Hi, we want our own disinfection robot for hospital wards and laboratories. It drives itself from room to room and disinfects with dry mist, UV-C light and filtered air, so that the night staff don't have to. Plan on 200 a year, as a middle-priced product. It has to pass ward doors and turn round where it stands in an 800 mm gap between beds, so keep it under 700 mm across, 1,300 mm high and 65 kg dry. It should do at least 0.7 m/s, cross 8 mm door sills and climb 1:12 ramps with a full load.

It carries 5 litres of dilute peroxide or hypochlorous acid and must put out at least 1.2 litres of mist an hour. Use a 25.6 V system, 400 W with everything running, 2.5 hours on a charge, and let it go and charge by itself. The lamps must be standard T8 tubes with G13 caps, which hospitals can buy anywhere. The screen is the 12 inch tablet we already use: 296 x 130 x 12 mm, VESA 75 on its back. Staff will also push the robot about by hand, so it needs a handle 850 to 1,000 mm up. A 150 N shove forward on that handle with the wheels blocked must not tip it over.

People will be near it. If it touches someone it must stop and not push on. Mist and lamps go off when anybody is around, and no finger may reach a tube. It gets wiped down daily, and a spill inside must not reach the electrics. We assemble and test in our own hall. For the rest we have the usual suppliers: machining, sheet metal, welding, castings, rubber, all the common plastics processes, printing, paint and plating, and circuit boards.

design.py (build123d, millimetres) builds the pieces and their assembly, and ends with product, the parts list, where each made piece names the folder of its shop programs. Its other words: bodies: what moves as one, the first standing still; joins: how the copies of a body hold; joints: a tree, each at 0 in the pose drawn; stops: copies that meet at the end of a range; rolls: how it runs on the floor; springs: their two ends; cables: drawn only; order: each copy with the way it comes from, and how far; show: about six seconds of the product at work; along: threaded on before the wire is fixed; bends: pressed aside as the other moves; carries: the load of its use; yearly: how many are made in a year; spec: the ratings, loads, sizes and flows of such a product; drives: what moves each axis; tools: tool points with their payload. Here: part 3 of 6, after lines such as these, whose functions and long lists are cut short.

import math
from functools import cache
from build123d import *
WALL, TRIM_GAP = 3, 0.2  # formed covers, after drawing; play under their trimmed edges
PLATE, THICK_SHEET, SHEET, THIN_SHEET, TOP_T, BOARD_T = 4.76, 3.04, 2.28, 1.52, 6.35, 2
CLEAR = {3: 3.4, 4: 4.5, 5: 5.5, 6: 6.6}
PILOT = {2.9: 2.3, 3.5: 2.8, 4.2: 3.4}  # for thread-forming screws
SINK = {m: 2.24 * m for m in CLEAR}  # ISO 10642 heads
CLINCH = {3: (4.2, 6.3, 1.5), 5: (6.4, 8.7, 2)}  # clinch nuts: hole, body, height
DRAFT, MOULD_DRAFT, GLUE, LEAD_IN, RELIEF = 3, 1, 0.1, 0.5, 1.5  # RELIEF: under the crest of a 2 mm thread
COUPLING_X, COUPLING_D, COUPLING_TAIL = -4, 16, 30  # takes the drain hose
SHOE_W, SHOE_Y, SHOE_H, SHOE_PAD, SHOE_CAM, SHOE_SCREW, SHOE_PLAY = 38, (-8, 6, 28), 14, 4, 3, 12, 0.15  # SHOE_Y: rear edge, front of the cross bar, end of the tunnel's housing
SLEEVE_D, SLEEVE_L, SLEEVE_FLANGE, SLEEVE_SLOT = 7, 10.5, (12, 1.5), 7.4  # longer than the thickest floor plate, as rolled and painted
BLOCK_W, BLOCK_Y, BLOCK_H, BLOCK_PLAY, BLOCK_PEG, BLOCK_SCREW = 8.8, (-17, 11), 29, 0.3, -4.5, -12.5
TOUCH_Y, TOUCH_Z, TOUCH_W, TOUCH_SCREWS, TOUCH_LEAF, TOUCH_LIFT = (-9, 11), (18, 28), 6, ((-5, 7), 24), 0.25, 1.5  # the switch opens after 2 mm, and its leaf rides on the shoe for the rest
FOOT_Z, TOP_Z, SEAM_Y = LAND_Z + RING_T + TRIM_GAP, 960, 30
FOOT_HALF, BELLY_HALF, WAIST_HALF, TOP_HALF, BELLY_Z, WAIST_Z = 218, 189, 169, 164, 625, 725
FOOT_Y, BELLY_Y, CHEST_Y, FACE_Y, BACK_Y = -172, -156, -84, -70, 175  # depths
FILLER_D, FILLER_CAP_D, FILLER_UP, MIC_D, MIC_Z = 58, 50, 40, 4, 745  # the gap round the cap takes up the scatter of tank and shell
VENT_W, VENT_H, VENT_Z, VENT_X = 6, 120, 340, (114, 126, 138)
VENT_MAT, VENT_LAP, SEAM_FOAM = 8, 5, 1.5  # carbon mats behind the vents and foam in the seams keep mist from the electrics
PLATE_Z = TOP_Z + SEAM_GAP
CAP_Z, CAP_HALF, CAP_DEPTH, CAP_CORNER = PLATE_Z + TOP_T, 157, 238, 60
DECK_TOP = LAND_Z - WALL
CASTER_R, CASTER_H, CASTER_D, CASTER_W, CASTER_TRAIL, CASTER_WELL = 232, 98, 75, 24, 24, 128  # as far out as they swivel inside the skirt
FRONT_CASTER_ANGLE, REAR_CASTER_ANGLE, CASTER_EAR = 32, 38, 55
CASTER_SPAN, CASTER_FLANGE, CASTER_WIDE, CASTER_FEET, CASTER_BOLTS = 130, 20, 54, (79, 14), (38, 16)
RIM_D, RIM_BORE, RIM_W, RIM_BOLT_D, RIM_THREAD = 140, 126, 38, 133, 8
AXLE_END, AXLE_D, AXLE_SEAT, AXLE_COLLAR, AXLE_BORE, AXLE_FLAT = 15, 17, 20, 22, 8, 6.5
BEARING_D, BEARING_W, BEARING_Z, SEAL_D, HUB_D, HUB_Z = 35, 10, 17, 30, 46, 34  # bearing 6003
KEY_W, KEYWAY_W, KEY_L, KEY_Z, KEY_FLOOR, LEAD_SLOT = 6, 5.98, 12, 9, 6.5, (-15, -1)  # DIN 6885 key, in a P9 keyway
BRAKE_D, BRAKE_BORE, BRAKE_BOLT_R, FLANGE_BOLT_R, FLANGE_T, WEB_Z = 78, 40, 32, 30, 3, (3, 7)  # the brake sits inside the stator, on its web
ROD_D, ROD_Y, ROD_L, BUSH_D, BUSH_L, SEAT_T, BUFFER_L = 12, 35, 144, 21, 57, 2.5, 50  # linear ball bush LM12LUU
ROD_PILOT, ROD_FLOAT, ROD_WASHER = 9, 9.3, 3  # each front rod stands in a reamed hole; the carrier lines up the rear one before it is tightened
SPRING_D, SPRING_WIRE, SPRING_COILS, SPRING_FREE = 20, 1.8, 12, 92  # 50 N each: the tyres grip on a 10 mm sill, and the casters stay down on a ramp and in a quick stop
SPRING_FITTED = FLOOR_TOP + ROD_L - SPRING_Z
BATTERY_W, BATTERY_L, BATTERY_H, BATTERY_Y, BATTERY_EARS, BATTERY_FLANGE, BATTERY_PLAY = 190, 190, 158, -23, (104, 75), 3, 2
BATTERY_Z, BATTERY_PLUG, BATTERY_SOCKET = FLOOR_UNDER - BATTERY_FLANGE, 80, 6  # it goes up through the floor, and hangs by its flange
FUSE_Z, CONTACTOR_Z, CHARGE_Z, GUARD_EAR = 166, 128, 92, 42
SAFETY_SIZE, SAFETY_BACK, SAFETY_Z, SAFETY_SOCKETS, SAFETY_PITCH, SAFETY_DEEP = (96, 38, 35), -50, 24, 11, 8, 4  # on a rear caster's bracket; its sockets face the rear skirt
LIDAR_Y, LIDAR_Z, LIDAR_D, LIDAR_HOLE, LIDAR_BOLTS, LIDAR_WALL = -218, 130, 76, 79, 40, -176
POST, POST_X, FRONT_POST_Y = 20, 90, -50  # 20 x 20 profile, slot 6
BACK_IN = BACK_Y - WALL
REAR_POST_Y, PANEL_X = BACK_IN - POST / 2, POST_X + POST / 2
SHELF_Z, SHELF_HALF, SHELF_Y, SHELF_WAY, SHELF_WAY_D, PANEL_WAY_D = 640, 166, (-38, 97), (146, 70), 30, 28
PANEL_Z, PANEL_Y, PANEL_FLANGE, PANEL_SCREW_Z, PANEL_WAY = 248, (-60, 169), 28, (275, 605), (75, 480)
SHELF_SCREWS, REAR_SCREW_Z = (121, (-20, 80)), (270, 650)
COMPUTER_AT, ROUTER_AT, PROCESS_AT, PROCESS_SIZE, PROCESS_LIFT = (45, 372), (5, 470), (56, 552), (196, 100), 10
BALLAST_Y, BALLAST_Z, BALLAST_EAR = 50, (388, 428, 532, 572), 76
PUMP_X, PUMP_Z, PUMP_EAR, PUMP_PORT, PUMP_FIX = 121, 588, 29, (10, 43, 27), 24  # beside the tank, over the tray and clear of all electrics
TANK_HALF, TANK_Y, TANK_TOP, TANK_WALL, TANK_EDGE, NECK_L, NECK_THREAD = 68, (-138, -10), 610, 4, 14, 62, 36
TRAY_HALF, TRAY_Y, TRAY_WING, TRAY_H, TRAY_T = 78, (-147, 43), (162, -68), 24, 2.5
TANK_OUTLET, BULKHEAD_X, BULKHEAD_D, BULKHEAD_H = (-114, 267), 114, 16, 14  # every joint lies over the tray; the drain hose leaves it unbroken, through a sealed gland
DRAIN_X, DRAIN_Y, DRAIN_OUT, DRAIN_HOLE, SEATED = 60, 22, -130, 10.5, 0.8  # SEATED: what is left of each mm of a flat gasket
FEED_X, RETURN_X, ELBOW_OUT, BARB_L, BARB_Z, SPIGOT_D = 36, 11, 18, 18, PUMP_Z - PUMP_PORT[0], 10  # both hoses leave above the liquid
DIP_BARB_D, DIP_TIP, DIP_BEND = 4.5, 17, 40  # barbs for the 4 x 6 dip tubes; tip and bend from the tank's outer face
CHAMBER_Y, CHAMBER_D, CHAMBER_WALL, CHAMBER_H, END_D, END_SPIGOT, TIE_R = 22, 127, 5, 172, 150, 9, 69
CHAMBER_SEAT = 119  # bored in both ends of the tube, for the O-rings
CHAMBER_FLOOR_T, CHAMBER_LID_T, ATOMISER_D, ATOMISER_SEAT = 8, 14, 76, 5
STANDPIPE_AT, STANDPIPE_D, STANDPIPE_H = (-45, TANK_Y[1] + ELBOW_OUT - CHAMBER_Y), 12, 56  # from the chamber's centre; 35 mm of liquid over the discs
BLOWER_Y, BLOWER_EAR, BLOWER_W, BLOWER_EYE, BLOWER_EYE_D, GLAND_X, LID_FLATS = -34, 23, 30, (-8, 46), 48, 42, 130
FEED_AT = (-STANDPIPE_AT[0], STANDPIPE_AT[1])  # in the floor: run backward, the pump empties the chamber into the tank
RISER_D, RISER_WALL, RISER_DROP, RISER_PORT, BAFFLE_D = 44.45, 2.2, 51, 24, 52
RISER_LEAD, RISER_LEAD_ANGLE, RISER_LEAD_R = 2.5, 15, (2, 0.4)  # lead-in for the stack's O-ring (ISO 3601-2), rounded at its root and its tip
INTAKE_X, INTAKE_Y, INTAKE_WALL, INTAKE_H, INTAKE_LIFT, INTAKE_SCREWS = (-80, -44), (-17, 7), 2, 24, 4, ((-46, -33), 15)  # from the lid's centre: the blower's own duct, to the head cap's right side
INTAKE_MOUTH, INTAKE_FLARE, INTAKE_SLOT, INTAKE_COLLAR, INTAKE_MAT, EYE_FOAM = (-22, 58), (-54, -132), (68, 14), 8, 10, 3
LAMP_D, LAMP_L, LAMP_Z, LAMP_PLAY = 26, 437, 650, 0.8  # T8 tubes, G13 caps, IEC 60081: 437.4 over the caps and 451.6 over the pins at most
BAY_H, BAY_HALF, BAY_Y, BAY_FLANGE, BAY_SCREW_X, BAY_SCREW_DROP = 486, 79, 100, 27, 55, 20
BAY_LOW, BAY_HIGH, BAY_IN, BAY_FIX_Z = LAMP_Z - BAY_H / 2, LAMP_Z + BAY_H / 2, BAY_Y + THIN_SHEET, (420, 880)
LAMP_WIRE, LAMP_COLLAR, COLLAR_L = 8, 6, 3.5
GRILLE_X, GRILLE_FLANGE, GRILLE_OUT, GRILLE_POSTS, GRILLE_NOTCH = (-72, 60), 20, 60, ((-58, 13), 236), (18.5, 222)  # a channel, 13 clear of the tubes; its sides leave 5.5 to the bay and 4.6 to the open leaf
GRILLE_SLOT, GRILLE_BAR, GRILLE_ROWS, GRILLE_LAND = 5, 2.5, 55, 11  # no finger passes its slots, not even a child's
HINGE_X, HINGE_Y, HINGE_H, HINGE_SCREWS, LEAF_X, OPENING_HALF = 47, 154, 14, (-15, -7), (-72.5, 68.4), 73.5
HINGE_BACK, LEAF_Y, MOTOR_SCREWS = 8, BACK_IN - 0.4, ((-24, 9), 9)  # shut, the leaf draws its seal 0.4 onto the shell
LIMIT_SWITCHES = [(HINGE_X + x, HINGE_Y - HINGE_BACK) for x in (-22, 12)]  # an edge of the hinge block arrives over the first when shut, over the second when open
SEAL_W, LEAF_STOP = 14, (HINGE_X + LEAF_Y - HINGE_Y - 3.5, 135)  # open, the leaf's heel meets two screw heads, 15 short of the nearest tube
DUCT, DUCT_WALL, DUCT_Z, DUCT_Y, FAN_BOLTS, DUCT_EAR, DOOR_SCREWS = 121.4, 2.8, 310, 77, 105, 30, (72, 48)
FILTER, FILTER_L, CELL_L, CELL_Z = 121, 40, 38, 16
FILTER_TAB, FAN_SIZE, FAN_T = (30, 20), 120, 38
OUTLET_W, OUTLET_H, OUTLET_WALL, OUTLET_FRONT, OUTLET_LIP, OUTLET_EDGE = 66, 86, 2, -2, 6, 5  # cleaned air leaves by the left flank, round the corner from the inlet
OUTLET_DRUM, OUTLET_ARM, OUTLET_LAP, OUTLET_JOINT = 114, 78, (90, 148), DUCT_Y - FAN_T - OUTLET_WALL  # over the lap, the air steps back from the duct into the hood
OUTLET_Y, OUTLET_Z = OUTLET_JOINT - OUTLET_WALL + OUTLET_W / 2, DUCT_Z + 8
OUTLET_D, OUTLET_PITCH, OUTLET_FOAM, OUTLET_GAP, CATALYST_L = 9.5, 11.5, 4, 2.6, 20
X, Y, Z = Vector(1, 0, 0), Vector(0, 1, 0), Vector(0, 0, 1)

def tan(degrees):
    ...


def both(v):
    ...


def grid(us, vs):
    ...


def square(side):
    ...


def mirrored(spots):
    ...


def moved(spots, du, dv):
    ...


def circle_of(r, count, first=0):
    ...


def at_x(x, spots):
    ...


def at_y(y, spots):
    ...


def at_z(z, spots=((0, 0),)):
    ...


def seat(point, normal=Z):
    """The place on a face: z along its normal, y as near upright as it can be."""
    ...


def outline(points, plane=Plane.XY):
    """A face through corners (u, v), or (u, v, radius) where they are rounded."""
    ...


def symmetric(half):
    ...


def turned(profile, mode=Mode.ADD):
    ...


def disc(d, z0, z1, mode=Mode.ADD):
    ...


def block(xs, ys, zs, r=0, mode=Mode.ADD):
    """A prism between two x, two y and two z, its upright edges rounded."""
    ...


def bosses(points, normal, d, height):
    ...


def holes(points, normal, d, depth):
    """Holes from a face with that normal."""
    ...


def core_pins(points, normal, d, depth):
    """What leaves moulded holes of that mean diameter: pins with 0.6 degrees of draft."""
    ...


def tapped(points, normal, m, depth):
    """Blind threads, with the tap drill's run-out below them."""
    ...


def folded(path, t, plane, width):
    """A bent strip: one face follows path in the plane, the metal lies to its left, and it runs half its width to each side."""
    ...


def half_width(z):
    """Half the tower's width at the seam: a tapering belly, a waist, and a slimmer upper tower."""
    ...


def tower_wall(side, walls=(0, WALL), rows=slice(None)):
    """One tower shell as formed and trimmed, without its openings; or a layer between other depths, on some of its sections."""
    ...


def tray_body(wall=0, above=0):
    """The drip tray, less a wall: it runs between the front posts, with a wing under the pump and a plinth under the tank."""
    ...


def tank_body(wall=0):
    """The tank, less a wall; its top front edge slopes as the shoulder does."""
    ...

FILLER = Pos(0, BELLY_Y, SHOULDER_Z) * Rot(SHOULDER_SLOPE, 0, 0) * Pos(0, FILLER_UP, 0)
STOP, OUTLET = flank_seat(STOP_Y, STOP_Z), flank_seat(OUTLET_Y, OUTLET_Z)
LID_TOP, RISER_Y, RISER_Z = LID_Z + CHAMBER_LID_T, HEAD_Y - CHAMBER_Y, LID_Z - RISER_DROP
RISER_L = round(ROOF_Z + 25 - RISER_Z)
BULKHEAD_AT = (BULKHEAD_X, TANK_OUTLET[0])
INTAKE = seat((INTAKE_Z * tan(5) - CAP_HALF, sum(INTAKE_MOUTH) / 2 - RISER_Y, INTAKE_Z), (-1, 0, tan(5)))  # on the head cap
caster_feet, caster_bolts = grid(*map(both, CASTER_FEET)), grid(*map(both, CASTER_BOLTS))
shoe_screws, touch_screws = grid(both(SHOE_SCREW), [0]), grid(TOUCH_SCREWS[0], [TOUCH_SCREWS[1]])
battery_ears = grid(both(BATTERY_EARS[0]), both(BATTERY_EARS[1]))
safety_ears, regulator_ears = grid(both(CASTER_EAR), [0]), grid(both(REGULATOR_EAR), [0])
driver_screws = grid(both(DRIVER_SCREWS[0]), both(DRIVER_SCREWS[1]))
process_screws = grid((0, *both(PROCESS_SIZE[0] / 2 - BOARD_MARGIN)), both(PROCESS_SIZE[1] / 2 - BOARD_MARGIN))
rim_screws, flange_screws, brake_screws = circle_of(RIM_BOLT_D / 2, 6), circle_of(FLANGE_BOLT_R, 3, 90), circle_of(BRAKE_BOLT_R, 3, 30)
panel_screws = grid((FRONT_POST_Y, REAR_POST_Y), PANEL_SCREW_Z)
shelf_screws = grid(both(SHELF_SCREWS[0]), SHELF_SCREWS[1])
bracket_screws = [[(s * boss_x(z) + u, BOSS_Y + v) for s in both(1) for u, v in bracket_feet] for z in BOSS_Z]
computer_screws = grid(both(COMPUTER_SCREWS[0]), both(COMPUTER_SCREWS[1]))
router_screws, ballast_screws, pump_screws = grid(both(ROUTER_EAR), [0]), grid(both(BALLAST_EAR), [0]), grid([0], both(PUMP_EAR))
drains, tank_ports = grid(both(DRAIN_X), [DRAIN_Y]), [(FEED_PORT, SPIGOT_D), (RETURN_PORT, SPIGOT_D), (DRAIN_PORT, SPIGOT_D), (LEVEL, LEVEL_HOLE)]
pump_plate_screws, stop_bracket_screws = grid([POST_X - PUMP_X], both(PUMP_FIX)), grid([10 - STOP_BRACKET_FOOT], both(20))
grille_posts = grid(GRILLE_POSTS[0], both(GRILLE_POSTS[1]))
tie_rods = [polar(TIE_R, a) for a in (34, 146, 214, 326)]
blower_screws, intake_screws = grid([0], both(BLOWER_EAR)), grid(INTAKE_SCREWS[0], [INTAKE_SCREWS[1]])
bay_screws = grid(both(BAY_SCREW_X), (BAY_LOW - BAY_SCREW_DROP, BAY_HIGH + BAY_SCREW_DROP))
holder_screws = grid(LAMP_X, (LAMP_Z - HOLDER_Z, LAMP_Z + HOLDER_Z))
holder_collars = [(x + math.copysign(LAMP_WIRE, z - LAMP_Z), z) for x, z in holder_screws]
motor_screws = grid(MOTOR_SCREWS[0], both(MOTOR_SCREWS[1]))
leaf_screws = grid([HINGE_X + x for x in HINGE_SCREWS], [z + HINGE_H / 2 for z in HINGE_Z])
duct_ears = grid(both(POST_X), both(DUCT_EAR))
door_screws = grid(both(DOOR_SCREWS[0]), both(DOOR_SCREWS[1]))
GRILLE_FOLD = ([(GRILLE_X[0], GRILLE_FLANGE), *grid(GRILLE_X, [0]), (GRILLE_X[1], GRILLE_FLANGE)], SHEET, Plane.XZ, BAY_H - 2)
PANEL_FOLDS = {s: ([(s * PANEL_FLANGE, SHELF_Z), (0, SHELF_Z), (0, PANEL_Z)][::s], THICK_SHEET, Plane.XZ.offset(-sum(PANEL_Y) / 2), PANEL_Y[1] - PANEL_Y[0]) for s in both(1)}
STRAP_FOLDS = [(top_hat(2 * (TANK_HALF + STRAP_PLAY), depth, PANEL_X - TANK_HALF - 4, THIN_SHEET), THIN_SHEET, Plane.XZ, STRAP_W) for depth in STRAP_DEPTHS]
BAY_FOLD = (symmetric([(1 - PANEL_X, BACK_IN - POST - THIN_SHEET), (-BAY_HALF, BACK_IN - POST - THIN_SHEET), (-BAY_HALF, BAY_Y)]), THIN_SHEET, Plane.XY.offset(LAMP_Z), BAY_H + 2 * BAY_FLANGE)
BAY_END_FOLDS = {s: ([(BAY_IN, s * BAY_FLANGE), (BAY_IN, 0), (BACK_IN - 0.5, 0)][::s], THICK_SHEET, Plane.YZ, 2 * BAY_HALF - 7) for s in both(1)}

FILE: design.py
def coil(outer, wire, fitted):
    with BuildPart() as spring:
        disc(outer, 0, fitted)
        disc(outer - 2 * wire, 0, fitted, Mode.SUBTRACT)
    return spring.part


def make_spring():
    return coil(SPRING_D, SPRING_WIRE, SPRING_FITTED)


# ================================================================ Tower frame
SLOT_SIDE = [(10, 10, 1.5), *symmetric([(3.1, 10), (3.1, 8.2), (5.5, 8.2), (5.5, 6.6), (2.9, 4)])]
POST_SECTION = [(x * c - y * s, x * s + y * c, *r) for c, s in ((1, 0), (0, 1), (-1, 0), (0, -1)) for x, y, *r in SLOT_SIDE]
POST_L, POST_CORE, POST_THREAD = PLATE_Z - DECK_TOP, 4.2, 15


def make_tower_post():
    with BuildPart() as post:
        extrude(outline(POST_SECTION), POST_L, dir=Z)
        disc(POST_CORE, 0, POST_L, Mode.SUBTRACT)
        holes(at_z(0), -Z, 5, POST_THREAD)
        holes(at_z(POST_L), Z, 5, POST_THREAD)
    return post.part


def panel_notch():
    """The ballast panel straddles the outlet duct."""
    front, back, top = OUTLET_FRONT - 4, OUTLET_Y + OUTLET_W / 2 + 4, OUTLET_Z + OUTLET_H / 2 + OUTLET_LIP + 3
    return outline([(front, DECK_TOP), (back, DECK_TOP), (back, top, 8), (front, top, 8)], Plane.YZ)


def side_panel(side, threads):
    """Braces two posts and carries the shelf; threads: the M3 holes for what hangs on it."""
    with BuildPart() as panel:
        folded(*PANEL_FOLDS[side])
        if side > 0:
            extrude(panel_notch(), THICK_SHEET, dir=X, mode=Mode.SUBTRACT)
        for spots, d in [(panel_screws, CLEAR[4]), ([PANEL_WAY], PANEL_WAY_D), (threads, 3)]:
            holes(at_x(0, spots), X * -side, d, THICK_SHEET)
        holes(at_z(SHELF_Z, grid([side * (SHELF_SCREWS[0] - PANEL_X)], SHELF_SCREWS[1])), Z, 3, THICK_SHEET)
    return panel.part


def make_control_panel():
    return side_panel(-1, moved(computer_screws, *COMPUTER_AT) + moved(router_screws, *ROUTER_AT) + moved(process_screws, *PROCESS_AT))


def make_ballast_panel():
    return side_panel(1, [p for z in BALLAST_Z for p in moved(ballast_screws, BALLAST_Y, z)])


def make_pump_plate():
    with BuildPart() as plate:
        block((POST_X - POST / 2 - PUMP_X, 20), both(PUMP_EAR + 7), (0, THICK_SHEET), 5)
        holes(at_z(THICK_SHEET, pump_plate_screws), Z, CLEAR[4], THICK_SHEET)
        holes(at_z(THICK_SHEET, pump_screws), Z, 3, THICK_SHEET)
    return plate.part


def make_shelf():
    with BuildPart() as shelf:
        block(both(SHELF_HALF), SHELF_Y, (0, THICK_SHEET), 8)
        for spots, d in ((shelf_screws, CLEAR[3]), (moved(tie_rods, 0, CHAMBER_Y), 4), (bracket_screws[1], 3)):
            holes(at_z(THICK_SHEET, spots), Z, d, THICK_SHEET)
        holes(at_z(THICK_SHEET, mirrored([SHELF_WAY])), Z, SHELF_WAY_D, THICK_SHEET)
        holes(at_z(THICK_SHEET, moved([STANDPIPE_AT, FEED_AT], 0, CHAMBER_Y)), Z, STANDPIPE_D + 8, THICK_SHEET)
    return shelf.part


# ================================================================ Liquid and mist
def make_drip_tray():
    """Lies under every joint of tank, pump and mist chamber. It is held down by its two drains, which lead spills out under the robot."""
    with BuildPart() as tray:
        add(tray_body())
        add(tray_body(TRAY_T, 5), mode=Mode.SUBTRACT)
        holes(at_z(TRAY_T, drains), Z, DRAIN_HOLE, TRAY_T)
        holes(at_z(TRAY_T, [BULKHEAD_AT]), Z, BULKHEAD_D + 0.5, TRAY_T)
    return tray.part


def make_tank():
    with BuildPart() as tank:
        add(tank_body())
        add(tank_body(TANK_WALL), mode=Mode.SUBTRACT)
        with Locations(FILLER * Pos(0, 0, -NECK_L)):
            Cylinder(NECK_HOLE / 2, 2 * TANK_WALL + 2, mode=Mode.SUBTRACT)
        for place, d in tank_ports:
            holes([place.position], Plane(place).z_dir, d, TANK_WALL + 1)
    return tank.part


def tank_strap(fold):
    with BuildPart() as strap:
        folded(*fold)
        holes(at_z(THIN_SHEET, grid(both(POST_X), [0])), Z, CLEAR[4], THIN_SHEET)
    return strap.part


def make_front_strap():
    return tank_strap(STRAP_FOLDS[0])


def make_rear_strap():
    return tank_strap(STRAP_FOLDS[1])


CAP_TOP, CAP_FOOT, CAP_RELIEF, CAP_HOLLOW, CAP_VENT = 1, -27, (-16, -12), (25, -12), 2
CAP_GASKET, CAP_SQUEEZE = 1.5, 0.2
NECK_TOP, NECK_BORE, NECK_DEEP, NECK_HOLE = CAP_RELIEF[1] - CAP_GASKET + CAP_SQUEEZE, NECK_THREAD - 2.2, 19, 40
NECK_PROFILE = [(NECK_BORE / 2, -NECK_L - 4), (NECK_HOLE / 2 - 0.6, -NECK_L - 4), (NECK_HOLE / 2 - 0.1, -NECK_L - 3.5), (NECK_HOLE / 2 - 0.1, -NECK_L), (26, -NECK_L), (26, 4 - NECK_L), (22, 4 - NECK_L, 1.5), (22, NECK_TOP),
                (NECK_THREAD / 2, NECK_TOP), (NECK_THREAD / 2, NECK_TOP - NECK_DEEP), (NECK_BORE / 2, NECK_TOP - NECK_DEEP)]
CAP_PROFILE = [(CAP_VENT / 2, CAP_TOP), (CAP_VENT / 2, CAP_HOLLOW[1]), (CAP_HOLLOW[0] / 2, CAP_HOLLOW[1]), (CAP_HOLLOW[0] / 2, CAP_FOOT), (NECK_THREAD / 2 - RELIEF, CAP_FOOT), (NECK_THREAD / 2, CAP_FOOT + RELIEF),
               (NECK_THREAD / 2, CAP_RELIEF[0]), *grid([NECK_THREAD / 2 - RELIEF], CAP_RELIEF), (FILLER_CAP_D / 2, CAP_RELIEF[1]), (FILLER_CAP_D / 2, CAP_TOP, 1.5)]
GRIP_D, GRIP_BAR, GRIP_DEEP = 43, 7, 10


def make_filler_neck():
    """Spin-welded into the tank."""
    with BuildPart() as neck:
        turned(NECK_PROFILE)
    return neck.part


def finger_pockets():
    with BuildSketch() as pockets:
        Circle(GRIP_D / 2)
        Rectangle(GRIP_D + 2, GRIP_BAR, mode=Mode.SUBTRACT)
        fillet([v for v in pockets.vertices() if abs(abs(v.Y) - GRIP_BAR / 2) < 0.01], 5)
    return pockets.sketch


def make_filler_cap():
    """Flush with the shoulder, turned by a sunk bar, and vented through it."""
    with BuildPart() as cap:
        turned(CAP_PROFILE)
        extrude(Pos(0, 0, CAP_TOP) * finger_pockets(), GRIP_DEEP, dir=-Z, mode=Mode.SUBTRACT)
    return cap.part


GROOVE_D, GROOVE_Z = 114, (2, 6.15)
STANDPIPE_BORE, STANDPIPE_ENDS = 6, (-34, STANDPIPE_H)


def chamber_end(t):
    """Half section of an end of the mist chamber: a flange t thick under a spigot, grooved for an O-ring 114 x 3."""
    r = CHAMBER_SEAT / 2 - 0.2
    return [(0, -t), (END_D / 2 - 0.5, -t), (END_D / 2, 0.5 - t), (END_D / 2, 0), (r, 0), (r, GROOVE_Z[0]), *grid([GROOVE_D / 2], GROOVE_Z), (r, GROOVE_Z[1]), (r, END_SPIGOT - 1), (r - 0.6, END_SPIGOT)]


CHAMBER_FLOOR_PROFILE = [*chamber_end(CHAMBER_FLOOR_T), (ATOMISER_D / 2, END_SPIGOT), (ATOMISER_D / 2, END_SPIGOT - ATOMISER_SEAT), (0, END_SPIGOT - ATOMISER_SEAT)]
CHAMBER_LID_PROFILE = [(r, -z) for r, z in [*chamber_end(CHAMBER_LID_T), (0, END_SPIGOT)]]
TUBE_END = [(CHAMBER_D / 2, 0), (CHAMBER_SEAT / 2 + 0.8, 0), (CHAMBER_SEAT / 2, 1.5), *grid((CHAMBER_SEAT / 2, CHAMBER_D / 2 - CHAMBER_WALL), [END_SPIGOT + 1])]
TUBE_PROFILE = TUBE_END + [(r, CHAMBER_H - z) for r, z in TUBE_END[::-1]]
TAIL_D, TAIL_Z = 9, (-28, -14)  # behind the barb
STANDPIPE_PROFILE = [(4, STANDPIPE_ENDS[0]), (5, TAIL_Z[0] - 1), (5, TAIL_Z[0]), *grid([TAIL_D / 2], TAIL_Z), (STANDPIPE_D / 2 - 0.5, TAIL_Z[1]), (STANDPIPE_D / 2 + 0.04, TAIL_Z[1] + 1),
                     (STANDPIPE_D / 2 + 0.04, END_SPIGOT), (7.5, END_SPIGOT), (7.5, STANDPIPE_ENDS[1]), *grid([STANDPIPE_BORE / 2], STANDPIPE_ENDS[::-1])]
RISER_PROFILE = [(RISER_D / 2, 0), (RISER_D / 2, RISER_L - RISER_LEAD, RISER_LEAD_R[0]), (RISER_D / 2 - RISER_LEAD * tan(RISER_LEAD_ANGLE), RISER_L, RISER_LEAD_R[1]), *grid([RISER_D / 2 - RISER_WALL], (RISER_L, 0))]
BAFFLE_PROFILE = [(0, -4), (BAFFLE_D / 2, -4), (BAFFLE_D / 2, 0), (RISER_D / 2 - RISER_WALL - 0.05, 0), (RISER_D / 2 - RISER_WALL - 0.05, 5), (RISER_D / 2 - RISER_WALL - 1, 6), (0, 6)]


def make_chamber_floor():
    with BuildPart() as floor:
        turned(CHAMBER_FLOOR_PROFILE)
        holes(at_z(0, tie_rods), Z, CLEAR[4], CHAMBER_FLOOR_T)
        holes(at_z(END_SPIGOT, [STANDPIPE_AT]), Z, STANDPIPE_D, END_SPIGOT + CHAMBER_FLOOR_T)
        holes(at_z(END_SPIGOT, [FEED_AT]), Z, 10, END_SPIGOT + CHAMBER_FLOOR_T)
    return floor.part


RISER_HOLE, BLOWER_HOLE, BLOWER_PILOT = 44.5, 25, 11
lid_holes = [([(0, RISER_Y)], RISER_HOLE), ([(0, BLOWER_Y)], BLOWER_HOLE), ([(GLAND_X, 0)], 12), (tie_rods, CLEAR[4])]


def make_chamber_lid():
    """Under four wing nuts; its flats let it rise through the top plate, with blower, riser and, on its lead, the atomiser."""
    with BuildPart() as lid:
        turned(CHAMBER_LID_PROFILE)
        block(both(END_D), both(LID_FLATS / 2), (-END_SPIGOT, CHAMBER_LID_T), mode=Mode.INTERSECT)
        for spots, d in lid_holes:
            holes(at_z(CHAMBER_LID_T, spots), Z, d, CHAMBER_LID_T + END_SPIGOT)
        holes(at_z(CHAMBER_LID_T, moved(blower_screws, 0, BLOWER_Y) + intake_screws), Z, PILOT[3.5], BLOWER_PILOT)
    return lid.part


def make_chamber_tube():
    with BuildPart() as tube:
        turned(TUBE_PROFILE)
    return tube.part


def make_standpipe():
    """Sets the depth over the atomiser; the overflow runs back to the tank."""
    with BuildPart() as pipe:
        turned(STANDPIPE_PROFILE)
    return pipe.part


def make_riser():
    """Mist enters by two side ports, so that large drops stay behind."""
    with BuildPart() as riser:
        turned(RISER_PROFILE)
        holes(at_x(RISER_D, [(0, RISER_PORT)]), X, RISER_PORT, 2 * RISER_D)
    return riser.part


def make_baffle():
    with BuildPart() as baffle:
        turned(BAFFLE_PROFILE)
    return baffle.part


INTAKE_LOW, INTAKE_W = CAP_Z + INTAKE_LIFT - LID_TOP, INTAKE_MOUTH[1] - INTAKE_MOUTH[0]
INTAKE_FACE = Plane(Pos(0, RISER_Y, CAP_Z - LID_TOP) * INTAKE).offset(-WALL - OUTLET_GAP)


def intake_room(wall=0):
    """The intake duct, less a wall: a box before the blower's eye, and an upright."""
    (left, right), (front, back), (eye_x, eye_z), r = INTAKE_X, INTAKE_Y, BLOWER_EYE, BLOWER_EYE_D / 2 + 6 - wall
    left, right, top = left + wall, right - wall, INTAKE_LOW + wall
    side = [(left, eye_z - r, 12 - wall), (eye_x + r, eye_z - r, 8 - wall), (eye_x + r, eye_z + r, 8 - wall), (right, eye_z + r, 10 + wall), (right, top), (left, top)]
    return Solid.extrude(outline(side, Plane.XZ.offset(-front - wall)), Y * (back - front - 2 * wall))


def horn_room(wall=0):
    """The intake horn, less a wall, before its end is cut to the head cap."""
    (left, right), (front, back), (near, far) = ((low + wall, high - wall) for low, high in (INTAKE_X, INTAKE_Y, INTAKE_MOUTH))
    plan = [(right, front), (right, back), (INTAKE_FLARE[0] - wall / 4, back), (INTAKE_FLARE[1] - wall / 4, far), (-CAP_HALF, far), (-CAP_HALF, near), (INTAKE_FLARE[1], near), (left, front)]
    return Solid.extrude(outline(plan, Plane.XY.offset(INTAKE_LOW + wall)), Z * (INTAKE_H - 2 * wall))


def make_intake_duct():
    """Screwed to the chamber's lid. The blower draws the room's air through it, so that no mist is pulled past the electrics, or creeps back to them."""
    (first, last), y = INTAKE_SCREWS
    with BuildPart() as duct:
        add(intake_room())
        block((first - 6, last + 6), (INTAKE_Y[1] - 6, INTAKE_Y[1]), (0, BLOWER_EYE[1]))
        block((first - 6, last + 6), (INTAKE_Y[1] - 6, y + 5), (0, 3))
        add(intake_room(INTAKE_WALL), mode=Mode.SUBTRACT)
        holes(at_y(INTAKE_Y[0], [BLOWER_EYE]), -Y, BLOWER_EYE_D, INTAKE_WALL)
        holes(at_z(3, intake_screws), Z, 3.8, 3)
    return duct.part


def make_intake_horn():
    """Bonded on the duct by a collar; it widens over the top plate, and its rim presses into the gasket in the head cap."""
    with BuildPart() as horn:
        add(horn_room())
        split(bisect_by=INTAKE_FACE, keep=Keep.BOTTOM)
        for grow, top, mode in ((INTAKE_WALL + GLUE, INTAKE_WALL, Mode.ADD), (GLUE, 0, Mode.SUBTRACT), (-INTAKE_WALL, INTAKE_WALL, Mode.SUBTRACT)):
            block(*((low - grow, high + grow) for low, high in (INTAKE_X, INTAKE_Y)), (INTAKE_LOW - INTAKE_COLLAR, INTAKE_LOW + top), mode=mode)
        add(horn_room(INTAKE_WALL), mode=Mode.SUBTRACT)
    return horn.part


def make_intake_gasket():
    with BuildPart() as gasket:
        block(both(INTAKE_W / 2 + 2), both(INTAKE_H / 2 + 2), (0, OUTLET_FOAM), 3)
        block(both(INTAKE_W / 2 - 4), both(INTAKE_H / 2 - 4), (0, OUTLET_FOAM), 2, Mode.SUBTRACT)
    return gasket.part


def make_intake_filter():
    """Open-cell foam in the horn's mouth."""
    with BuildPart() as mat:
        block(both(INTAKE_W / 2 - INTAKE_WALL), both(INTAKE_H / 2 - INTAKE_WALL), (0, INTAKE_MAT))
    return mat.part


# ================================================================ Lamp bay and air path
def make_reflector():
    with BuildPart() as reflector:
        folded(*BAY_FOLD)
        holes(at_y(BAY_IN, bay_screws + holder_screws), Y, CLEAR[3], THIN_SHEET)
        holes(at_y(BAY_IN, holder_collars), Y, LAMP_COLLAR + 0.2, THIN_SHEET)
        holes(at_y(BAY_IN, moved(grille_posts, 0, LAMP_Z)), Y, CLEAR[4], THIN_SHEET)
        holes(at_y(BACK_IN - POST, grid(both(POST_X), BAY_FIX_Z)), Y, CLEAR[4], THIN_SHEET)
    return reflector.part


def bay_end(side, extra):
    """The floor (side -1) or ceiling (1) of the lamp bay, with the shutter's bush seat and the thread of its stop."""
    with BuildPart() as end:
        folded(*BAY_END_FOLDS[side])
        holes(at_y(BAY_IN, grid(both(BAY_SCREW_X), [side * BAY_SCREW_DROP])), -Y, 3, THICK_SHEET)
        for spots, d in [([(HINGE_X, HINGE_Y)], 8), ([LEAF_STOP], 4), extra]:
            holes(at_z(0, spots), Z * -side, d, THICK_SHEET)
    return end.part


def make_bay_floor():
    return bay_end(-1, (LIMIT_SWITCHES, 5))


def make_bay_ceiling():
    return bay_end(1, (moved(motor_screws, HINGE_X, HINGE_Y), CLEAR[3]))


def grille_cuts():
    """Two columns of slots, and a notch round each hinge block."""
    (left, right), (notch_x, notch_y) = GRILLE_X, GRILLE_NOTCH
    pitch = (right - left - 2 * GRILLE_LAND + GRILLE_BAR) / 2
    with BuildSketch() as slots:
        with Locations(((left + right) / 2, 0)), GridLocations(pitch, GRILLE_SLOT + GRILLE_BAR, 2, GRILLE_ROWS):
            RectangleRounded(pitch - GRILLE_BAR, GRILLE_SLOT, 2)
    far = right + 2 * GRILLE_FLANGE
    return [*slots.faces(), *[outline([(notch_x, s * notch_y, 3), (far, s * notch_y), (far, s * BAY_H), (notch_x, s * BAY_H)]) for s in both(1)]]


def make_lamp_guard():
    """A slotted channel that comes out through the open shutter, by four screws; a finger's 30 N bends it half a millimetre."""
    with BuildPart() as guard:
        folded(*GRILLE_FOLD)
        extrude(grille_cuts(), GRILLE_FLANGE, dir=Z, mode=Mode.SUBTRACT)
        holes(at_z(SHEET, grille_posts), Z, CLEAR[4], SHEET)
    return guard.part


def leaf_outline():
    return outline([(x, s * (BAY_H / 2 - 1), 3) for x, s in zip((*LEAF_X, *LEAF_X[::-1]), (-1, -1, 1, 1))], Plane.XZ)


def make_shutter_leaf():
    with BuildPart() as leaf:
        extrude(leaf_outline(), THICK_SHEET, dir=Y)
        chamfer([e for face in leaf.faces().filter_by(Axis.Y) for e in face.edges()], LEAD_IN)
        holes(at_y(0, moved(leaf_screws, 0, -LAMP_Z)), -Y, CLEAR[4], THICK_SHEET)
    return leaf.part


HINGE_THREAD, HINGE_FACE = 9, LEAF_Y - HINGE_Y
HINGE_OUTLINE = [(-26, -HINGE_BACK, 2), (HINGE_BACK, -HINGE_BACK, 7), (HINGE_BACK, HINGE_FACE, 2), (-26, HINGE_FACE, 2)]


def make_hinge_block():
    with BuildPart() as hinge:
        extrude(outline(HINGE_OUTLINE), HINGE_H, dir=Z)
        holes(at_z(HINGE_H), Z, 6, HINGE_H)
        holes(at_y(HINGE_FACE, [(0, HINGE_H / 2)]), Y, 4, HINGE_FACE)
        tapped(at_y(HINGE_FACE, grid(HINGE_SCREWS, [HINGE_H / 2])), Y, 4, HINGE_THREAD)
    return hinge.part


DUCT_L, EAR_Z, LEAD_HOLE, CELL_LEAD = BACK_IN - DUCT_Y, BACK_IN - POST - DUCT_Y, 8, (0, DUCT / 2 + DUCT_WALL + 1, CELL_Z - 6)


def duct_room(wall=0):
    """The room for plasma cell and filter, grown by a wall; it opens toward the rear."""
    with BuildPart() as room:
        with BuildSketch(Plane.XY.offset(3 * (not wall))):
            RectangleRounded(DUCT + 2 * wall, DUCT + 2 * wall, 2 + wall)
        extrude(amount=EAR_Z if wall else DUCT_L - 3, taper=-MOULD_DRAFT)
        fillet(room.faces().sort_by(Axis.Z)[0].edges(), 1.2 + wall / 2)
    return room.part


def duct_pins():
    return core_pins(at_z(DUCT_L, door_screws), Z, PILOT[4.2], DUCT_L - EAR_Z + 3) + core_pins(at_z(CELL_Z, square(FAN_BOLTS)), Z, PILOT[4.2], CELL_Z)

def make_air_duct(drilled=True):
    """Hangs on the rear posts by two ears; the fan sits on its front wall. Its axis is z, toward the rear."""
    with BuildPart() as duct:
        add(duct_room(DUCT_WALL))
        extrude(duct.faces().sort_by(Axis.Z)[-1], DUCT_L - EAR_Z, taper=MOULD_DRAFT)
        block(both(PANEL_X - 1), both(DOOR_SCREWS[1] + 10), (EAR_Z - 3, EAR_Z), 5)
        with BuildSketch(Plane.XY.offset(EAR_Z)):
            with Locations(*door_screws):
                Circle(5)
        extrude(amount=DUCT_L - EAR_Z, taper=MOULD_DRAFT)
        add(duct_room(), mode=Mode.SUBTRACT)
        with BuildSketch():
            with Locations(*square(FAN_BOLTS)):
                Circle(4.7)
        extrude(amount=CELL_Z, taper=MOULD_DRAFT)
        boss_roots = [e for e in duct.edges().filter_by(GeomType.CIRCLE) if e.is_closed and round(e.arc_center.Z) in (3, EAR_Z)]
        fillet(boss_roots, 0.8)
        holes(at_z(0), -Z, 114, 3)
        add(duct_pins(), mode=Mode.SUBTRACT)
        holes(at_z(EAR_Z, duct_ears), Z, CLEAR[4], 3)
        if drilled:
            holes([CELL_LEAD], Y, LEAD_HOLE, DUCT_WALL + 2)
    return duct.part


def make_filter_door():
    with BuildPart() as door:
        block(both(DOOR_SCREWS[0] + 8), both(DUCT / 2 + 7), (0, 3), 8)
        fillet(door.faces().sort_by(Axis.Z)[-1].edges(), 1.5)
        block(both(FILTER / 2), both(FILTER / 2), (-WALL - 1, 0), 4)
        block(both(FILTER / 2 - 3), both(FILTER / 2 - 3), (-WALL - 1, 0), 2, Mode.SUBTRACT)
        with BuildSketch():
            with GridLocations(64, 9, 2, 12):
                SlotOverall(48, 5)
        extrude(amount=3, mode=Mode.SUBTRACT)
        block(both(5.5), both(FILTER_TAB[0] / 2 + 6), (0, FILTER_TAB[1] - 1), 5)  # a hollow grip over the filter's tab
        block(both(3.5), both(FILTER_TAB[0] / 2 + 4), (0, FILTER_TAB[1] - 3), 3, Mode.SUBTRACT)
        holes(at_z(3, door_screws), Z, CLEAR[4], 3)
    return door.part


DUCT_SIDE, HOOD_SIDE = (Plane((0, OUTLET_JOINT, OUTLET_Z), X, way) for way in (-Y, Y))
MOUTH, OUTLET_PLATE, OUTLET_HUB = Plane(OUTLET).offset(-WALL - OUTLET_GAP), FAN_SIZE + 4, Vector(0, OUTLET_JOINT, DUCT_Z)


def outlet_flange(side):
    """What duct and hood are cemented on: a square before the fan, and a strip from there to the flank."""
    with BuildPart() as flange:
        with BuildSketch(side) as plan:
            with Locations(side.to_local_coords(OUTLET_HUB)):
                RectangleRounded(OUTLET_PLATE, OUTLET_PLATE, 4)
            Rectangle(FOOT_HALF, OUTLET_H + 2 * OUTLET_LIP, align=(Align.MIN, Align.CENTER))
        extrude(split(plan.sketch, MOUTH, Keep.BOTTOM, Mode.PRIVATE), OUTLET_WALL)
    return flange.part


def outlet_room(wall=0):
    """The outlet duct, less a wall: a drum before the fan, and an arm."""
    with BuildPart() as room:
        with BuildSketch(DUCT_SIDE) as plan:
            with Locations(DUCT_SIDE.to_local_coords(OUTLET_HUB)):
                Circle(OUTLET_DRUM / 2 - wall)
            with Locations((0, wall - OUTLET_H / 2)):
                Rectangle(OUTLET_LAP[1] - wall, OUTLET_ARM - 2 * wall, align=Align.MIN)
            fillet(plan.vertices().group_by(Axis.X)[-1], 10 - wall)
            fillet([v for v in plan.vertices() if 0 < v.X < OUTLET_DRUM / 2], 10 + wall)
        extrude(amount=OUTLET_JOINT - OUTLET_FRONT - wall, taper=MOULD_DRAFT)
        fillet(room.faces().sort_by(Axis.Y)[0].edges(), OUTLET_EDGE - wall)
    return room.part


def hood_room(wall=0):
    """The hood, less a wall, before its end is cut to the flank."""
    with BuildPart() as room:
        with BuildSketch(HOOD_SIDE):
            with Locations((OUTLET_LAP[0] + wall, 0)):
                RectangleRounded(FOOT_HALF - OUTLET_LAP[0] + 15, OUTLET_H - 2 * wall, 10 - wall, align=(Align.MIN, Align.CENTER))
        extrude(amount=OUTLET_W - OUTLET_WALL - wall, taper=MOULD_DRAFT)
        fillet(room.faces().sort_by(Axis.Y)[-1].edges(), OUTLET_EDGE - wall)
    return room.part


def outlet_pins(side):
    return core_pins(at_y(OUTLET_JOINT + OUTLET_WALL * side.z_dir.Y, moved(square(FAN_BOLTS), 0, DUCT_Z)), side.z_dir, CLEAR[4], OUTLET_WALL)


def make_outlet_duct():
    """Screwed on with the fan; with the hood it leads the air past the electrics to the flank."""
    with BuildPart() as duct:
        add(outlet_flange(DUCT_SIDE))
        add(outlet_room())
        add([outlet_room(OUTLET_WALL), *outlet_pins(DUCT_SIDE)], mode=Mode.SUBTRACT)
    return duct.part


def make_outlet_hood():
    """Closes the outlet duct, and holds the ozone catalyst in its mouth, whose rim presses into the gasket on the rear shell."""
    with BuildPart() as hood:
        add(hood_room())
        split(bisect_by=MOUTH, keep=Keep.BOTTOM)
        add(outlet_flange(HOOD_SIDE))
        add([hood_room(OUTLET_WALL), *outlet_pins(HOOD_SIDE)], mode=Mode.SUBTRACT)
        holes([OUTLET_HUB], -Y, OUTLET_DRUM - 2 * OUTLET_WALL, OUTLET_WALL)
    return hood.part


def make_outlet_gasket():
    with BuildPart() as gasket:
        block(both(OUTLET_W / 2 + 2), both(OUTLET_H / 2 + OUTLET_LIP), (0, OUTLET_FOAM), 4)
        block(both(OUTLET_W / 2 - 4), both(OUTLET_H / 2 - 3.5), (0, OUTLET_FOAM), 2, Mode.SUBTRACT)
    return gasket.part


def make_shutter_seal():
    """One laps from the leaf's free edge over the shell, one from the shell over the leaf's heel."""
    with BuildPart() as seal:
        block(both(SEAL_W / 2), both(BAY_H / 2 - 2), (0, 2))
    return seal.part


# ================================================================ Bought pieces, to their outer sizes
HEADS = {"ISO7380": {3: (5.7, 1.65), 4: (7.6, 2.2), 5: (9.5, 2.75), 6: (10.5, 3.3)}, "ISO4762": {3: (5.5, 3), 4: (7, 4), 5: (8.5, 5), 6: (10, 6)}, "TAPPING": {2.9: (5.5, 2.4), 3.5: (6.6, 2.9), 4.2: (8, 3.5)}}


@cache
def screw(name):
    kind, size = name.split()
    d, length = map(float, size.lstrip("M").split("x"))
    point = [(0, -length), (0.1 * d, -length), (d / 2, 0.8 * d - length)] if kind == "TAPPING" else [(0, -length), (0.39 * d, -length), (d / 2, 0.11 * d - length)]
    with BuildPart() as part:
        if kind in HEADS:
            across, high = HEADS[kind][d]
            crown = [(across / 2, high, 0.1 * d)] if kind == "ISO4762" else [(across / 2, 0.2 * high), (across / 2 - 0.15 * d, high, 0.6 * high)]
            turned([*point, (d / 2, 0), (across / 2, 0), *crown, (0, high)])
        else:
            high = 0
            turned([*point, *([(d / 2, (d - SINK[d]) / 2), (SINK[d] / 2, 0)] if kind == "ISO10642" else [(d / 2, 0)]), (0, 0)])
        if kind != "ROD":
            with BuildSketch(Plane.XY.offset(high)):
                RegularPolygon(0.26 * d, 6, major_radius=False)
            extrude(amount=-0.35 * d, mode=Mode.SUBTRACT)
    return part.part


@cache
def hexagon(flats, high, bore):
    with BuildPart() as nut:
        with BuildSketch():
            RegularPolygon(flats / 2, 6, major_radius=False)
            Circle(bore / 2, mode=Mode.SUBTRACT)
        extrude(amount=high)
    return nut.part


@cache
def sleeve(bore, outside, z0, z1):
    with BuildPart() as part:
        disc(outside, z0, z1)
        if bore:
            disc(bore, z0, z1, Mode.SUBTRACT)
    return part.part


@cache
def o_ring(bore, cord):
    with BuildPart() as ring:
        Torus((bore + cord) / 2, cord / 2)
    return ring.part


@cache
def spacer(length):
    """Hexagon spacer, M3 male and female."""
    with BuildPart() as part:
        add(hexagon(5.5, length, 2))
        disc(3, -5, 1)
        holes(at_z(length), Z, 3, 7)
    return part.part


def clinch_nut(m):
    hole, body, high = CLINCH[m]
    with BuildPart() as nut:
        turned([(m / 2, -0.9), (hole / 2, -0.9), (hole / 2, 0), (body / 2, 0), (body / 2, high), (m / 2, high)])
    return nut.part


def lock_nut(m, flats, high, collar):
    with BuildPart() as nut:
        add(hexagon(flats, high, m))
        add(sleeve(m, 0.94 * flats, high, high + collar))
    return nut.part


def wing_nut():
    with BuildPart() as nut:
        turned([(0, 0), (4, 0), (3.2, 5.2), (0, 5.2)])
        extrude(outline(symmetric([(3.7, 1.85), (7.8, 5.2), (10, 9.2), (6.8, 10.4), (2.6, 5.2)]), Plane.XZ), 0.8, both=True)
        disc(4, 0, 5.2, Mode.SUBTRACT)
    return nut.part


LUG_T, LUG_L, LUG_D = 1, 20, 6


def ring_lug():
    with BuildPart() as lug:
        disc(12, 0, LUG_T)
        block(both(LUG_D / 2), (0, LUG_L / 2 + 1), (0, LUG_T))
        bosses(at_y(LUG_L, [(0, LUG_D / 2 - LUG_T / 2)]), -Y, LUG_D, LUG_L / 2)
        disc(6.4, 0, LUG_T, Mode.SUBTRACT)
    return lug.part


def grommet(hole, t):
    """In a hole through sheet that lies from z = 0 to t."""
    r = hole / 2
    with BuildPart() as ring:
        turned([(r - 1.5, -1.5, 1), (r + 2, -1.5, 0.7), (r + 2, 0), (r, 0), (r, t), (r + 2, t), (r + 2, t + 1.5, 0.7), (r - 1.5, t + 1.5, 1)])
    return ring.part


def slot_nut():
    """Its sprung ball bears on the slot's floor, so that it stays at the height to which it is set."""
    with BuildPart() as nut:
        extrude(outline(symmetric([(2.9, -0.5), (2.9, -1.8), (5, -1.8), (5, -3.3), (2.9, -5.3)]), Plane.XZ), 5, both=True)
        holes(at_z(0), Z, 4, 6)
        with Locations((0, 3.5, -5.04)):
            Sphere(1)
    return nut.part


def cased(size, foot, screws, d, foot_t=2):
    """A unit in a case on a foot plate with screw holes."""
    with BuildPart() as unit:
        block(both(size[0] / 2), both(size[1] / 2), (0, size[2]), 3)
        chamfer(unit.faces().sort_by(Axis.Z)[-1].edges(), 1.2)
        block(both(foot[0] / 2), both(foot[1] / 2), (0, foot_t), 2)
        holes(at_z(foot_t, screws), Z, d, foot_t)
    return unit.part


def battery():
    with BuildPart() as pack:
        add(cased((BATTERY_W, BATTERY_L, BATTERY_H), (2 * BATTERY_EARS[0] + 14, BATTERY_L - 20), battery_ears, CLEAR[4], BATTERY_FLANGE))
        holes(at_y(BATTERY_L / 2, grid(both(BATTERY_PLUG), (FUSE_Z - BATTERY_Z, CONTACTOR_Z - BATTERY_Z))), Y, 12, BATTERY_SOCKET)
    return pack.part


def safety_controller():
    with BuildPart() as unit:
        add(cased(SAFETY_SIZE, (2 * CASTER_EAR + 12, 16), safety_ears, CLEAR[4]))
        holes(at_z(SAFETY_SIZE[2], [(SAFETY_PITCH * (k - SAFETY_SOCKETS // 2), 0) for k in range(SAFETY_SOCKETS)]), Z, 6, SAFETY_DEEP)
    return unit.part


def computer():
    with BuildPart() as unit:
        add(cased((150, 102, 42), (136, 126), computer_screws, CLEAR[3]))
        with BuildSketch(Plane.XY.offset(34)):
            with GridLocations(8, 0, 17, 1):
                Rectangle(5, 102)
        extrude(amount=8, mode=Mode.SUBTRACT)
    return unit.part


def wheel_driver():
    with BuildPart() as unit:
        add(cased((92, 126, 30), (92, 150), driver_screws, CLEAR[4]))
        for s in both(1):
            block((s * 44, s * 50), both(45), (8, 22))
    return unit.part


def pump():
    with BuildPart() as unit:
        block(both(16), both(PUMP_EAR + 6), (0, 2), 5)
        disc(30, 0, 32)
        block(both(20), both(20), (32, 54), 8)
        bosses(at_x(-PUMP_PORT[2], grid(both(PUMP_PORT[0]), [PUMP_PORT[1]])), X, 4.5, 10)
        holes(at_z(2, pump_screws), Z, CLEAR[3], 2)
    return unit.part


def caster_plate():
    with BuildPart() as plate:
        block(both(CASTER_BOLTS[0] + 8), both(CASTER_BOLTS[1] + 9), (-4, 0), 5)
        disc(48, -9, -4)
        holes(at_z(0, caster_bolts), Z, CLEAR[5], 4)
        holes(at_z(-9), -Z, 10.1, 7)
    return plate.part


def caster_fork():
    axle = (CASTER_TRAIL, CASTER_D / 2 - CASTER_H)
    with BuildPart() as fork:
        disc(48, -14, -9)
        disc(10, -9, -3)
        cheek = outline([(-18, -13), (18, -13), (axle[0] + 11, axle[1] - 7, 6), (axle[0] - 6, axle[1] - 7, 6)], Plane.YZ)
        for s in both(1):
            extrude(Pos(s * (CASTER_W / 2 + 0.5), 0, 0) * cheek, 2.5, dir=X * s)
        bosses(at_x(-CASTER_W / 2 - 4, [axle]), X, 8, CASTER_W + 8)
    return fork.part


def tread(d, width, bore, edge):
    with BuildPart() as wheel:
        turned([(bore / 2, -width / 2), (d / 2, -width / 2, edge), (d / 2, width / 2, edge), (bore / 2, width / 2)])
    return wheel.part


def stator():
    bore = AXLE_SEAT / 2 - 0.02
    with BuildPart() as part:
        turned([(bore, 1), (17, 1), (17, 3), (40, 3), (40, -11), (42, -11), (42, -15, 3), (54, -15, 3), (54, -11), (56.5, -11), (56.5, 11), (54, 11), (54, 15, 3), (42, 15, 3), (42, 11), (40, 11), (40, 7), (17, 7), (17, 15), (bore, 15)])
        with BuildSketch():
            with PolarLocations(51, 27):
                Rectangle(15, 2)
        extrude(amount=16, both=True, mode=Mode.SUBTRACT)
        block(both(KEY_W / 2), (0, KEY_FLOOR + KEY_W + 0.3), (0, 16), mode=Mode.SUBTRACT)
        holes(at_z(WEB_Z[1], circle_of(22, 2)), Z, 8, 4)
        holes(at_z(WEB_Z[1], brake_screws), Z, CLEAR[3], 4)
    return part.part


def brake():
    """Coil, springs and both friction faces, on the stator's web."""
    with BuildPart() as part:
        add(sleeve(BRAKE_BORE + 6.2, BRAKE_D, FLANGE_T + 0.5 - BEARING_Z, WEB_Z[0]))
        holes(at_z(WEB_Z[0], brake_screws), Z, 3, 7)
    return part.part


def brake_hub():
    """Turns with the wheel and carries the friction disc on its spline."""
    with BuildPart() as part:
        add(sleeve(BRAKE_BORE, 2 * FLANGE_BOLT_R + 8, -BEARING_Z, FLANGE_T - BEARING_Z))
        add(sleeve(BRAKE_BORE, BRAKE_BORE + 6, -BEARING_Z, -4))
        holes(at_z(-BEARING_Z, flange_screws), -Z, 3, FLANGE_T)
    return part.part


def encoder_ring():
    with BuildPart() as part:
        add(sleeve(48, 2 * FLANGE_BOLT_R + 8, BEARING_Z - FLANGE_T, BEARING_Z))
        holes(at_z(BEARING_Z, flange_screws), Z, 3, FLANGE_T)
    return part.part


def magnet_ring():
    with BuildPart() as part:
        add(sleeve(114, RIM_BORE - 0.05, -12, 12))
        with BuildSketch():
            with PolarLocations(58, 30):
                Rectangle(4, 1.5)
        extrude(amount=12, both=True, mode=Mode.SUBTRACT)
    return part.part


def key():
    with BuildPart() as part:
        with BuildSketch(Plane.XZ.offset(-KEY_FLOOR)):
            with Locations((0, KEY_Z)):
                SlotOverall(KEY_L, KEY_W, rotation=90)
        extrude(amount=-KEY_W)
    return part.part


def encoder_head():
    with BuildPart() as part:
        block(both(9), (21, 35), (WEB_Z[1], BEARING_Z - FLANGE_T - 1), 2)
    return part.part


def buffer():
    with BuildPart() as part:
        turned([(0, -BUFFER_L), (10, -BUFFER_L, 2), (10, 0), (3, 0), (3, 8), (0, 8)])
    return part.part


def guide_rod():
    with BuildPart() as rod:
        turned([(0, -4), (ROD_PILOT / 2 - LEAD_IN, -4), (ROD_PILOT / 2 - 0.01, LEAD_IN - 4), (ROD_PILOT / 2 - 0.01, 0), (ROD_D / 2, 0), (ROD_D / 2, ROD_L - LEAD_IN), (ROD_D / 2 - LEAD_IN, ROD_L), (0, ROD_L)])
        holes(at_z(-4), -Z, 6, 18)
        holes(at_z(ROD_L), Z, 6, 14)
    return rod.part


def lidar_base():
    with BuildPart() as part:
        disc(LIDAR_D, 0, 20)
        holes(at_z(20), Z, 20.1, 8)
        holes(at_z(0, square(LIDAR_BOLTS)), -Z, 3, 7)
    return part.part


def lidar_head():
    with BuildPart() as part:
        turned([(0, 12), (10, 12), (10, 21), (36, 21), (35, 41, 3), (0, 41)])
        holes(at_y(-37, grid(both(12), [31])), -Y, 9, 8)
    return part.part


def panel_unit(d, length, flange, high, grip):
    """A round sensor or switch that goes through a hole d from outside, and snaps in behind the grip."""
    r = d / 2 - 0.15
    with BuildPart() as part:
        turned([(0, -length), (r, -length), (r, -grip - 5), (d / 2 + 0.5, -grip - 0.3), (r, -grip), (r, 0), (flange / 2, 0), (flange / 2, high, 0.45 * high), (0, high)])
    return part.part


def guide_sleeve():
    flange, t = SLEEVE_FLANGE
    with BuildPart() as part:
        turned([(2.2, 0), (SLEEVE_D / 2, 0), (SLEEVE_D / 2, SLEEVE_L), (flange / 2, SLEEVE_L), (flange / 2, SLEEVE_L + t), (2.2, SLEEVE_L + t)])
    return part.part


def touch_switch():
    with BuildPart() as part:
        block((BLOCK_W / 2, BLOCK_W / 2 + TOUCH_W), TOUCH_Y, TOUCH_Z)
        holes(at_x(BLOCK_W / 2 + TOUCH_W, touch_screws), X, 3.1, TOUCH_W)
    return part.part


def touch_leaf():
    """Its nose hangs behind the shoe's bevelled edge."""
    root, nose = TOUCH_Z[0] - TOUCH_LEAF, SHOE_Y[0] + SHOE_CAM - TOUCH_LIFT - 1
    spine = [(TOUCH_Y[1], root), (TOUCH_Y[1] - 2, root), (nose + 2.5, SHOE_H + 1.5), (nose, SHOE_H - TOUCH_LIFT), (nose - 2.5, SHOE_H + 1)]
    with BuildPart() as part:
        extrude(outline(spine + [(y, z + TOUCH_LEAF) for y, z in spine[::-1]], Plane.YZ.offset((BLOCK_W + TOUCH_W) / 2)), 2, both=True)
    return part.part


def vent_mat(side):
    with BuildPart() as mat:
        add(tower_wall(1, (WALL + GLUE, WALL + VENT_MAT), slice(1, 12, 5)))
        block([side * (x + s * (VENT_W / 2 + VENT_LAP)) for x, s in zip(VENT_X[::2], both(1))], (BAY_Y, BACK_Y), [VENT_Z + z for z in both(VENT_H / 2 + VENT_LAP)], mode=Mode.INTERSECT)
    return mat.part


def seam_seal():
    heights = [FOOT_Z, *range(BELLY_Z, WAIST_Z + 1, 10), TOP_Z]
    with BuildPart() as seal:
        extrude(outline([(half_width(z) - 0.8, z) for z in heights] + [(half_width(z) - WALL - 0.8, z) for z in heights[::-1]], Plane.XZ), SEAM_FOAM / 2, both=True)
    return seal.part


def hose_tail(d):
    return [(d / 2, 5), (d / 2, 12), (d / 2 + 0.5, 12), (d / 2 - 0.3, BARB_L), (d / 2 - 1, BARB_L)]


def barb(d):
    with BuildPart() as part:
        add(hexagon(14, 5, d - 2))
        turned([(d / 2 - 1, -8), (5, -8), (5, 5), *hose_tail(d)])
    return part.part


def dip_barb():
    """The hose tail inside the tank: with its dip tube pushed on, it passes the port."""
    turned([(DIP_BARB_D / 2 - 1, 0), (DIP_BARB_D / 2, 0), *[(r, BARB_L - DIP_TIP - z) for r, z in hose_tail(DIP_BARB_D)[1:]]])


def spigot(d):
    """A hose tail with a flange that is spin-welded to the tank."""
    with BuildPart() as part:
        turned([(d / 2 - 1, -TANK_WALL), *grid([SPIGOT_D / 2 - 0.05], (-TANK_WALL, 0)), (10, 0), (10, 5), *hose_tail(d)])
        dip_barb()
    return part.part


def elbow(d, dip_tube=False):
    """As a spigot, with its hose tail turned along x."""
    with BuildPart() as part:
        turned([(0, -TANK_WALL), *grid([SPIGOT_D / 2 - 0.05], (-TANK_WALL, 0)), (10, 0), (10, 5), (6, 5), (6, ELBOW_OUT + 6, 2), (0, ELBOW_OUT + 6)])
        add(seat((0, 0, ELBOW_OUT), X) * Solid.revolve(outline([(0, 0), (d / 2, 0), *hose_tail(d)[1:], (0, BARB_L)], Plane.XZ), 360, Axis.Z))
        holes(at_z(-TANK_WALL), -Z, d - 2, TANK_WALL + ELBOW_OUT + d / 2 - 0.5)
        holes(at_x(BARB_L, [(0, ELBOW_OUT)]), X, d - 2.2, BARB_L)
        if dip_tube:
            dip_barb()
    return part.part


def bulkhead():
    with BuildPart() as part:
        add(hexagon(20, 4, 10))
        turned([(4, -9), (BULKHEAD_D / 2, -9), (BULKHEAD_D / 2, 4), (9, 4), (9, BULKHEAD_H, 3), (4, BULKHEAD_H)])
    return part.part


def coupling():
    """Shut until the drain hose's plug is pushed in; it stands in a panel whose face is z = 0."""
    with BuildPart() as part:
        turned([(2, -COUPLING_TAIL), (2.7, -COUPLING_TAIL), (3.5, 6 - COUPLING_TAIL), (3, 6 - COUPLING_TAIL), (3, -14), (COUPLING_D / 2, -14), (COUPLING_D / 2, 0), (9.5, 0), (9.5, 12, 1), (4, 12), (4, 0), (2, 0)])
    return part.part
